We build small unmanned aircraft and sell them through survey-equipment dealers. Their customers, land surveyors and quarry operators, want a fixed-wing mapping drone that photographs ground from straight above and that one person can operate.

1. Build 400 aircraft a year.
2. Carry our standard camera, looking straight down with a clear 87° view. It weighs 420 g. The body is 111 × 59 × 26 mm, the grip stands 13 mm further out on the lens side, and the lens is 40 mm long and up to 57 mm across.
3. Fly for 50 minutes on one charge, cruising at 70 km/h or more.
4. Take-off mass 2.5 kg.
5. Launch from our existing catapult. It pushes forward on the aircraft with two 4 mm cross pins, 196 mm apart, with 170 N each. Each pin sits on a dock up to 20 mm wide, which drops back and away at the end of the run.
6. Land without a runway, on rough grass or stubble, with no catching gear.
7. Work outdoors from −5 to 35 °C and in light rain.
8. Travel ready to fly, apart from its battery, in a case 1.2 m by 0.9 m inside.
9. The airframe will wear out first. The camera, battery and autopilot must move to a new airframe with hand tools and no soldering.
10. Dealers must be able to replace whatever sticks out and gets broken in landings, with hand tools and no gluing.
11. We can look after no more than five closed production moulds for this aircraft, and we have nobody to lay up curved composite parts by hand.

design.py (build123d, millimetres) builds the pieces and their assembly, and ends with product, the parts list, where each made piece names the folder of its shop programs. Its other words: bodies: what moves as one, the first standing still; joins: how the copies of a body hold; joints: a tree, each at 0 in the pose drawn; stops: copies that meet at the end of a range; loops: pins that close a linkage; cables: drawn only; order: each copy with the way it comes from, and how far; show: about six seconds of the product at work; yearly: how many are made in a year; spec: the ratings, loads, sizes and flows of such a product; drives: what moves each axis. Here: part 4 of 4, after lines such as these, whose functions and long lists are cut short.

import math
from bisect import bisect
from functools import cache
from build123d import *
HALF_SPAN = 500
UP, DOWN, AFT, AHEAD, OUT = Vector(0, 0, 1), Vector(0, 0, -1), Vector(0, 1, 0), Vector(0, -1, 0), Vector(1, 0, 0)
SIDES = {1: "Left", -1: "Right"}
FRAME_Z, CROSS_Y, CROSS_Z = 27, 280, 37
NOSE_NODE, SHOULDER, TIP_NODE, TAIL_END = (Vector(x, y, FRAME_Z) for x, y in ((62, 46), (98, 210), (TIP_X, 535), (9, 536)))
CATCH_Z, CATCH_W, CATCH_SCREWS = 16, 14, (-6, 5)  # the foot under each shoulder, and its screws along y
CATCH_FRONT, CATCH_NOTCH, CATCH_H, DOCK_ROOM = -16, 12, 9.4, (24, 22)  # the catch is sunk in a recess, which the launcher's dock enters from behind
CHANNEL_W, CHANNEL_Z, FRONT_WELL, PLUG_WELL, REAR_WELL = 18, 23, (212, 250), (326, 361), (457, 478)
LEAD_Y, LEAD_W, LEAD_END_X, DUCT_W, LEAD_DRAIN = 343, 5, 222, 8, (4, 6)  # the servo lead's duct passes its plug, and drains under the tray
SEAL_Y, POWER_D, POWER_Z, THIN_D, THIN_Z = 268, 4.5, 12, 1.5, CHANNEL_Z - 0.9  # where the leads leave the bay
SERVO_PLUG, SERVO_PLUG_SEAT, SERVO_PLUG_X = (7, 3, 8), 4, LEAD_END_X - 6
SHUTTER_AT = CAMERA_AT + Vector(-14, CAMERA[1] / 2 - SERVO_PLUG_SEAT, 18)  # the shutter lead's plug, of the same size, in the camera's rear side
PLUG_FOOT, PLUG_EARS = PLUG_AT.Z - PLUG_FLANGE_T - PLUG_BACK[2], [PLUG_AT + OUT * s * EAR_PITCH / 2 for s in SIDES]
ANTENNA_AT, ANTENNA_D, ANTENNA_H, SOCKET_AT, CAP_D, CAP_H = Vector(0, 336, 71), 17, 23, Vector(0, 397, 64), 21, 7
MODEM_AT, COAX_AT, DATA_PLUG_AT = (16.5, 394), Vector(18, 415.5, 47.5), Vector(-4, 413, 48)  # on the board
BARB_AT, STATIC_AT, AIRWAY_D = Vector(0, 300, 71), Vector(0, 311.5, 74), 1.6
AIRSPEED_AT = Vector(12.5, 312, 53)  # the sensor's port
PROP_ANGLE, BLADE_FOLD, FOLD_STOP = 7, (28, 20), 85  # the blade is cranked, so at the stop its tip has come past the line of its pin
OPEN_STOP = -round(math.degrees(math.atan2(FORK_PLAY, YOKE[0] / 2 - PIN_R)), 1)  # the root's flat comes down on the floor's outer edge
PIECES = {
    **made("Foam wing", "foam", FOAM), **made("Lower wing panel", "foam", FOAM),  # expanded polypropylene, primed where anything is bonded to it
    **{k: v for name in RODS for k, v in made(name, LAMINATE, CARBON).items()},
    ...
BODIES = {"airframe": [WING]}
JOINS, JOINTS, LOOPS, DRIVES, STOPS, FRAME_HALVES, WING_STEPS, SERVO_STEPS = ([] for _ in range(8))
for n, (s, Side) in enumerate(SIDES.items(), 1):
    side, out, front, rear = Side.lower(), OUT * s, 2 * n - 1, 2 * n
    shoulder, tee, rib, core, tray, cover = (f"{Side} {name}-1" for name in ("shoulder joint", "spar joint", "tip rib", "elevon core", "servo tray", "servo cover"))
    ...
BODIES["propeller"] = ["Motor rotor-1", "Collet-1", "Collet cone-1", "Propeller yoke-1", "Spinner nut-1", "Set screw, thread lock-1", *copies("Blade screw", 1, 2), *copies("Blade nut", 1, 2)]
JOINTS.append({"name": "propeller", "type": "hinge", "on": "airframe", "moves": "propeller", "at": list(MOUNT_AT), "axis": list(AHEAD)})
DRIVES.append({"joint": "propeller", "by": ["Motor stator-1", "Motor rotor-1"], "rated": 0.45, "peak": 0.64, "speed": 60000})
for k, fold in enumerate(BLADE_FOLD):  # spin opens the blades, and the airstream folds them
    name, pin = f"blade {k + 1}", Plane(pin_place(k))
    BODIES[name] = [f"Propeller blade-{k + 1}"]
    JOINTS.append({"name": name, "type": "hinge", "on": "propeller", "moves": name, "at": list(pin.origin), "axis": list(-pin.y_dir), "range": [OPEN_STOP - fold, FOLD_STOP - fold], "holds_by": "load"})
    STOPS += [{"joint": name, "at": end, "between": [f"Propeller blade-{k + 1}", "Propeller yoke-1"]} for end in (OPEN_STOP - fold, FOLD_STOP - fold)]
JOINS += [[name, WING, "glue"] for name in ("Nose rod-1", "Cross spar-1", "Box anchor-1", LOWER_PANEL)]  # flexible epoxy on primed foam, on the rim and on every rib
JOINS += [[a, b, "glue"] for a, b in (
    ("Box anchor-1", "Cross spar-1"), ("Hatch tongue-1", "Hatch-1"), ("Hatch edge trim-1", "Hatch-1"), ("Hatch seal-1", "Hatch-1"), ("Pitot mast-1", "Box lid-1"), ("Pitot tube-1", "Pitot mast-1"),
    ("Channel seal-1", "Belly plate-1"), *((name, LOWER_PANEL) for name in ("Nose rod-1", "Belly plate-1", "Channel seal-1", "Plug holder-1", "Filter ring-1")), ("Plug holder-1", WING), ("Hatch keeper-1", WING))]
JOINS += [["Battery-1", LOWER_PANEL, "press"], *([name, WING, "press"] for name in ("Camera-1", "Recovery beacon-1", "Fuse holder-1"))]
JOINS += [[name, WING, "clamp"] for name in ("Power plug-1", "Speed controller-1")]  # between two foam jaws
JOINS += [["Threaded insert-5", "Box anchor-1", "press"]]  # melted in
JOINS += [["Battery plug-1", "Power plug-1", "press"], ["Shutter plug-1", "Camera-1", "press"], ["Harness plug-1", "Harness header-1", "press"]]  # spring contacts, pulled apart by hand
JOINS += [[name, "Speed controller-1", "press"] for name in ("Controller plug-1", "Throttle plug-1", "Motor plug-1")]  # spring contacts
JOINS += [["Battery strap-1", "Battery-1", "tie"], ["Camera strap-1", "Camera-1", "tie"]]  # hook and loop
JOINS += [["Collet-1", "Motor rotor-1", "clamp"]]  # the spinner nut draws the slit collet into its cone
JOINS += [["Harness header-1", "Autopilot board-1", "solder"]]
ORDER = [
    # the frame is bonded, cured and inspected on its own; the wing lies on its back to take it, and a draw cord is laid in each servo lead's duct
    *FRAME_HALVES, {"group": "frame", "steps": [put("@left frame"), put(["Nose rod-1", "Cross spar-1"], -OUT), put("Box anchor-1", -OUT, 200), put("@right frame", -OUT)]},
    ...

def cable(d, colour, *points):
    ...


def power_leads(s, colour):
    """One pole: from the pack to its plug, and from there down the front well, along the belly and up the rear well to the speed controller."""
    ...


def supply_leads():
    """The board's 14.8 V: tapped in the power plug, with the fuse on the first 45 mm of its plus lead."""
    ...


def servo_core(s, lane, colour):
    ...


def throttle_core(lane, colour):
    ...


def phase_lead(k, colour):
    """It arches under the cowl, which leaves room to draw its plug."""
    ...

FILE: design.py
# Electrics
#   14.8 V, 47 A at full power and 6 A in the cruise: pack (protected) - XT60 plug, which is the isolator - twisted 12 AWG pair - XT60 plug - speed controller (60 A) - MR60 plug - the motor's three leads.
#   14.8 V, 1.5 A: tapped in the power plug - 4 A fuse in the bay - 20 AWG pair - harness pins 8 and 15 - 3 A fuse, reverse diode and TVS on the board.
#   5 V, 3 A: the board's step-down converter - pins 6, 7, 13, 14 - a flat three-core lead to each servo (1 A stalled; pulses on pins 4 and 12).
#   3.3 V, 0.3 A: the board's regulator - controller, gyros, compass, barometer, airspeed sensor, satellite receiver, modem, log memory.
#   Throttle and current telemetry: pins 3, 11, 10 - flat three-core lead to the speed controller, isolated there, so that no motor current returns by it. The throttle is pulled low until 0.3 s after the catapult's push has ended and the airspeed has passed 10 m/s,
#   and the operator's stop command, or a lost link, cuts it. The motor is sensorless and braked by its controller; the servos hold their own potentiometers.
#   Shutter: pins 1 and 9 - two-core lead to the camera's plug. Camera and beacon run on their own cells. Antenna, data socket and pitot hose end on the board.
CABLES = [
    *power_leads(1, "red"), *power_leads(-1, "black"), *supply_leads(),
    *(servo_core(s, s * lane, colour) for s in SIDES for lane, colour in ((-1.35, "brown"), (0, "red"), (1.35, "orange"))),  # the right servo lies on its other side, and so does its lead
    *(throttle_core(lane, colour) for lane, colour in ((-1.35, "brown"), (0, "white"), (1.35, "orange"))),
    *(phase_lead(k, colour) for k, colour in ((-1, "red"), (0, "yellow"), (1, "black"))),
    cable(THIN_D, "grey", ((-7, LEAD_Y - 1.5, PLUG_FOOT), DOWN), ((-5, LEAD_Y - 9, THIN_Z - 2.5), AHEAD), ((-THIN_D - 0.1, CROSS_Y, THIN_Z), AHEAD), ((-THIN_D - 0.1, FRONT_WELL[1] - 4, THIN_Z), AHEAD),
          ((-8, FRONT_WELL[1] - 14, 35), (-0.3, -0.2, 1)), ((-14, FRONT_WELL[0] + 14, 60), (0, -0.5, 0.85)), ((-14, FRONT_WELL[0] - 6, 72), AHEAD), (SHUTTER_AT + AFT * SERVO_PLUG[2], AHEAD)),
    # The antenna's coaxial lead, the socket's five-core lead and the pitot hose each lie in a loop, so that they are plugged with the lid lifted.
    cable(1.1, "black", (ANTENNA_AT + DOWN * 9, DOWN), ((6, 330, 57), (0.7, -0.7, 0)), ((22, 320, 58), OUT), ((31, 332, 57), AFT), ((30, 392, 54), AFT), (COAX_AT, (-0.4, 0.8, -0.4))),
    cable(1.5, "grey", (SOCKET_AT + DOWN * 10, DOWN), ((-3.6, 392.6, 48.6), (-0.6, -0.8, 0)), ((-20, 374, 52), (-0.6, -0.8, 0)), ((-32, 374, 53), (-0.5, 0.85, 0)), ((-26, 396, 50), (0.7, 0.7, 0)),
          ((-10, 401, 48.5), (0.9, 0.4, 0)), (DATA_PLUG_AT + AHEAD * 2.5, AFT)),
    cable(4, "clear", (BARB_AT, DOWN), ((-2, 310, 57.5), (-0.25, 0.9, -0.3)), ((-7, 324, 55), (-0.5, 0.87, 0)), ((-20, 331.5, 55.5), (-1, 0, 0.1)), ((-33, 318.5, 58), (0, -1, 0.15)), ((-20, 305.5, 62), (1, 0, 0.25)),
          ((-1, 311, 66), (1, 0.17, 0)), (AIRSPEED_AT, DOWN)),  # silicone hose of 2.5 mm bore, pushed over the mast's barb and the sensor's port
]

product = {
    "name": "Fixed-wing mapping drone, an unmanned aircraft",
    "yearly": 400,
    "pieces": PIECES,
    "bodies": BODIES,
    "joins": JOINS,
    "joints": JOINTS,
    "loops": LOOPS,
    "stops": STOPS,
    "drives": DRIVES,
    "cables": CABLES,
    "order": ORDER,
    "show": [
        {"move": {"left servo": 25, "right servo": 25}, "seconds": 0.7},
        {"move": {"left servo": -25, "right servo": -25}, "seconds": 0.9},
        {"move": {"blade 1": OPEN_STOP - BLADE_FOLD[0], "blade 2": OPEN_STOP - BLADE_FOLD[1], "left servo": 0, "right servo": 0}, "seconds": 0.6},
        {"move": {"propeller": 1080, "left servo": 25, "right servo": -25}, "seconds": 1.5, "steady": True},
        {"move": {"propeller": 2160, "left servo": -25, "right servo": 25}, "seconds": 1.5, "steady": True},
        {"move": {"blade 1": FOLD_STOP - BLADE_FOLD[0], "blade 2": FOLD_STOP - BLADE_FOLD[1], "left servo": 0, "right servo": 0}, "seconds": 0.8},
    ],
    "spec": {
        "grams": 2500, "size": [2 * HALF_SPAN, None, 105], "volts": 14.8, "watts": 92, "run_hours": 0.83, "use": "outdoor", "celsius": [-5, 35],
        "loads": [{"on": f"Launch catch-{n}", "newtons": 170, "way": list(AHEAD), "at": [s * SHOULDER.X, SHOULDER.Y + CATCH_NOTCH, CATCH_Z - 2.4]} for n, s in enumerate(SIDES, 1)],  # 14 g on the catapult
    },
}
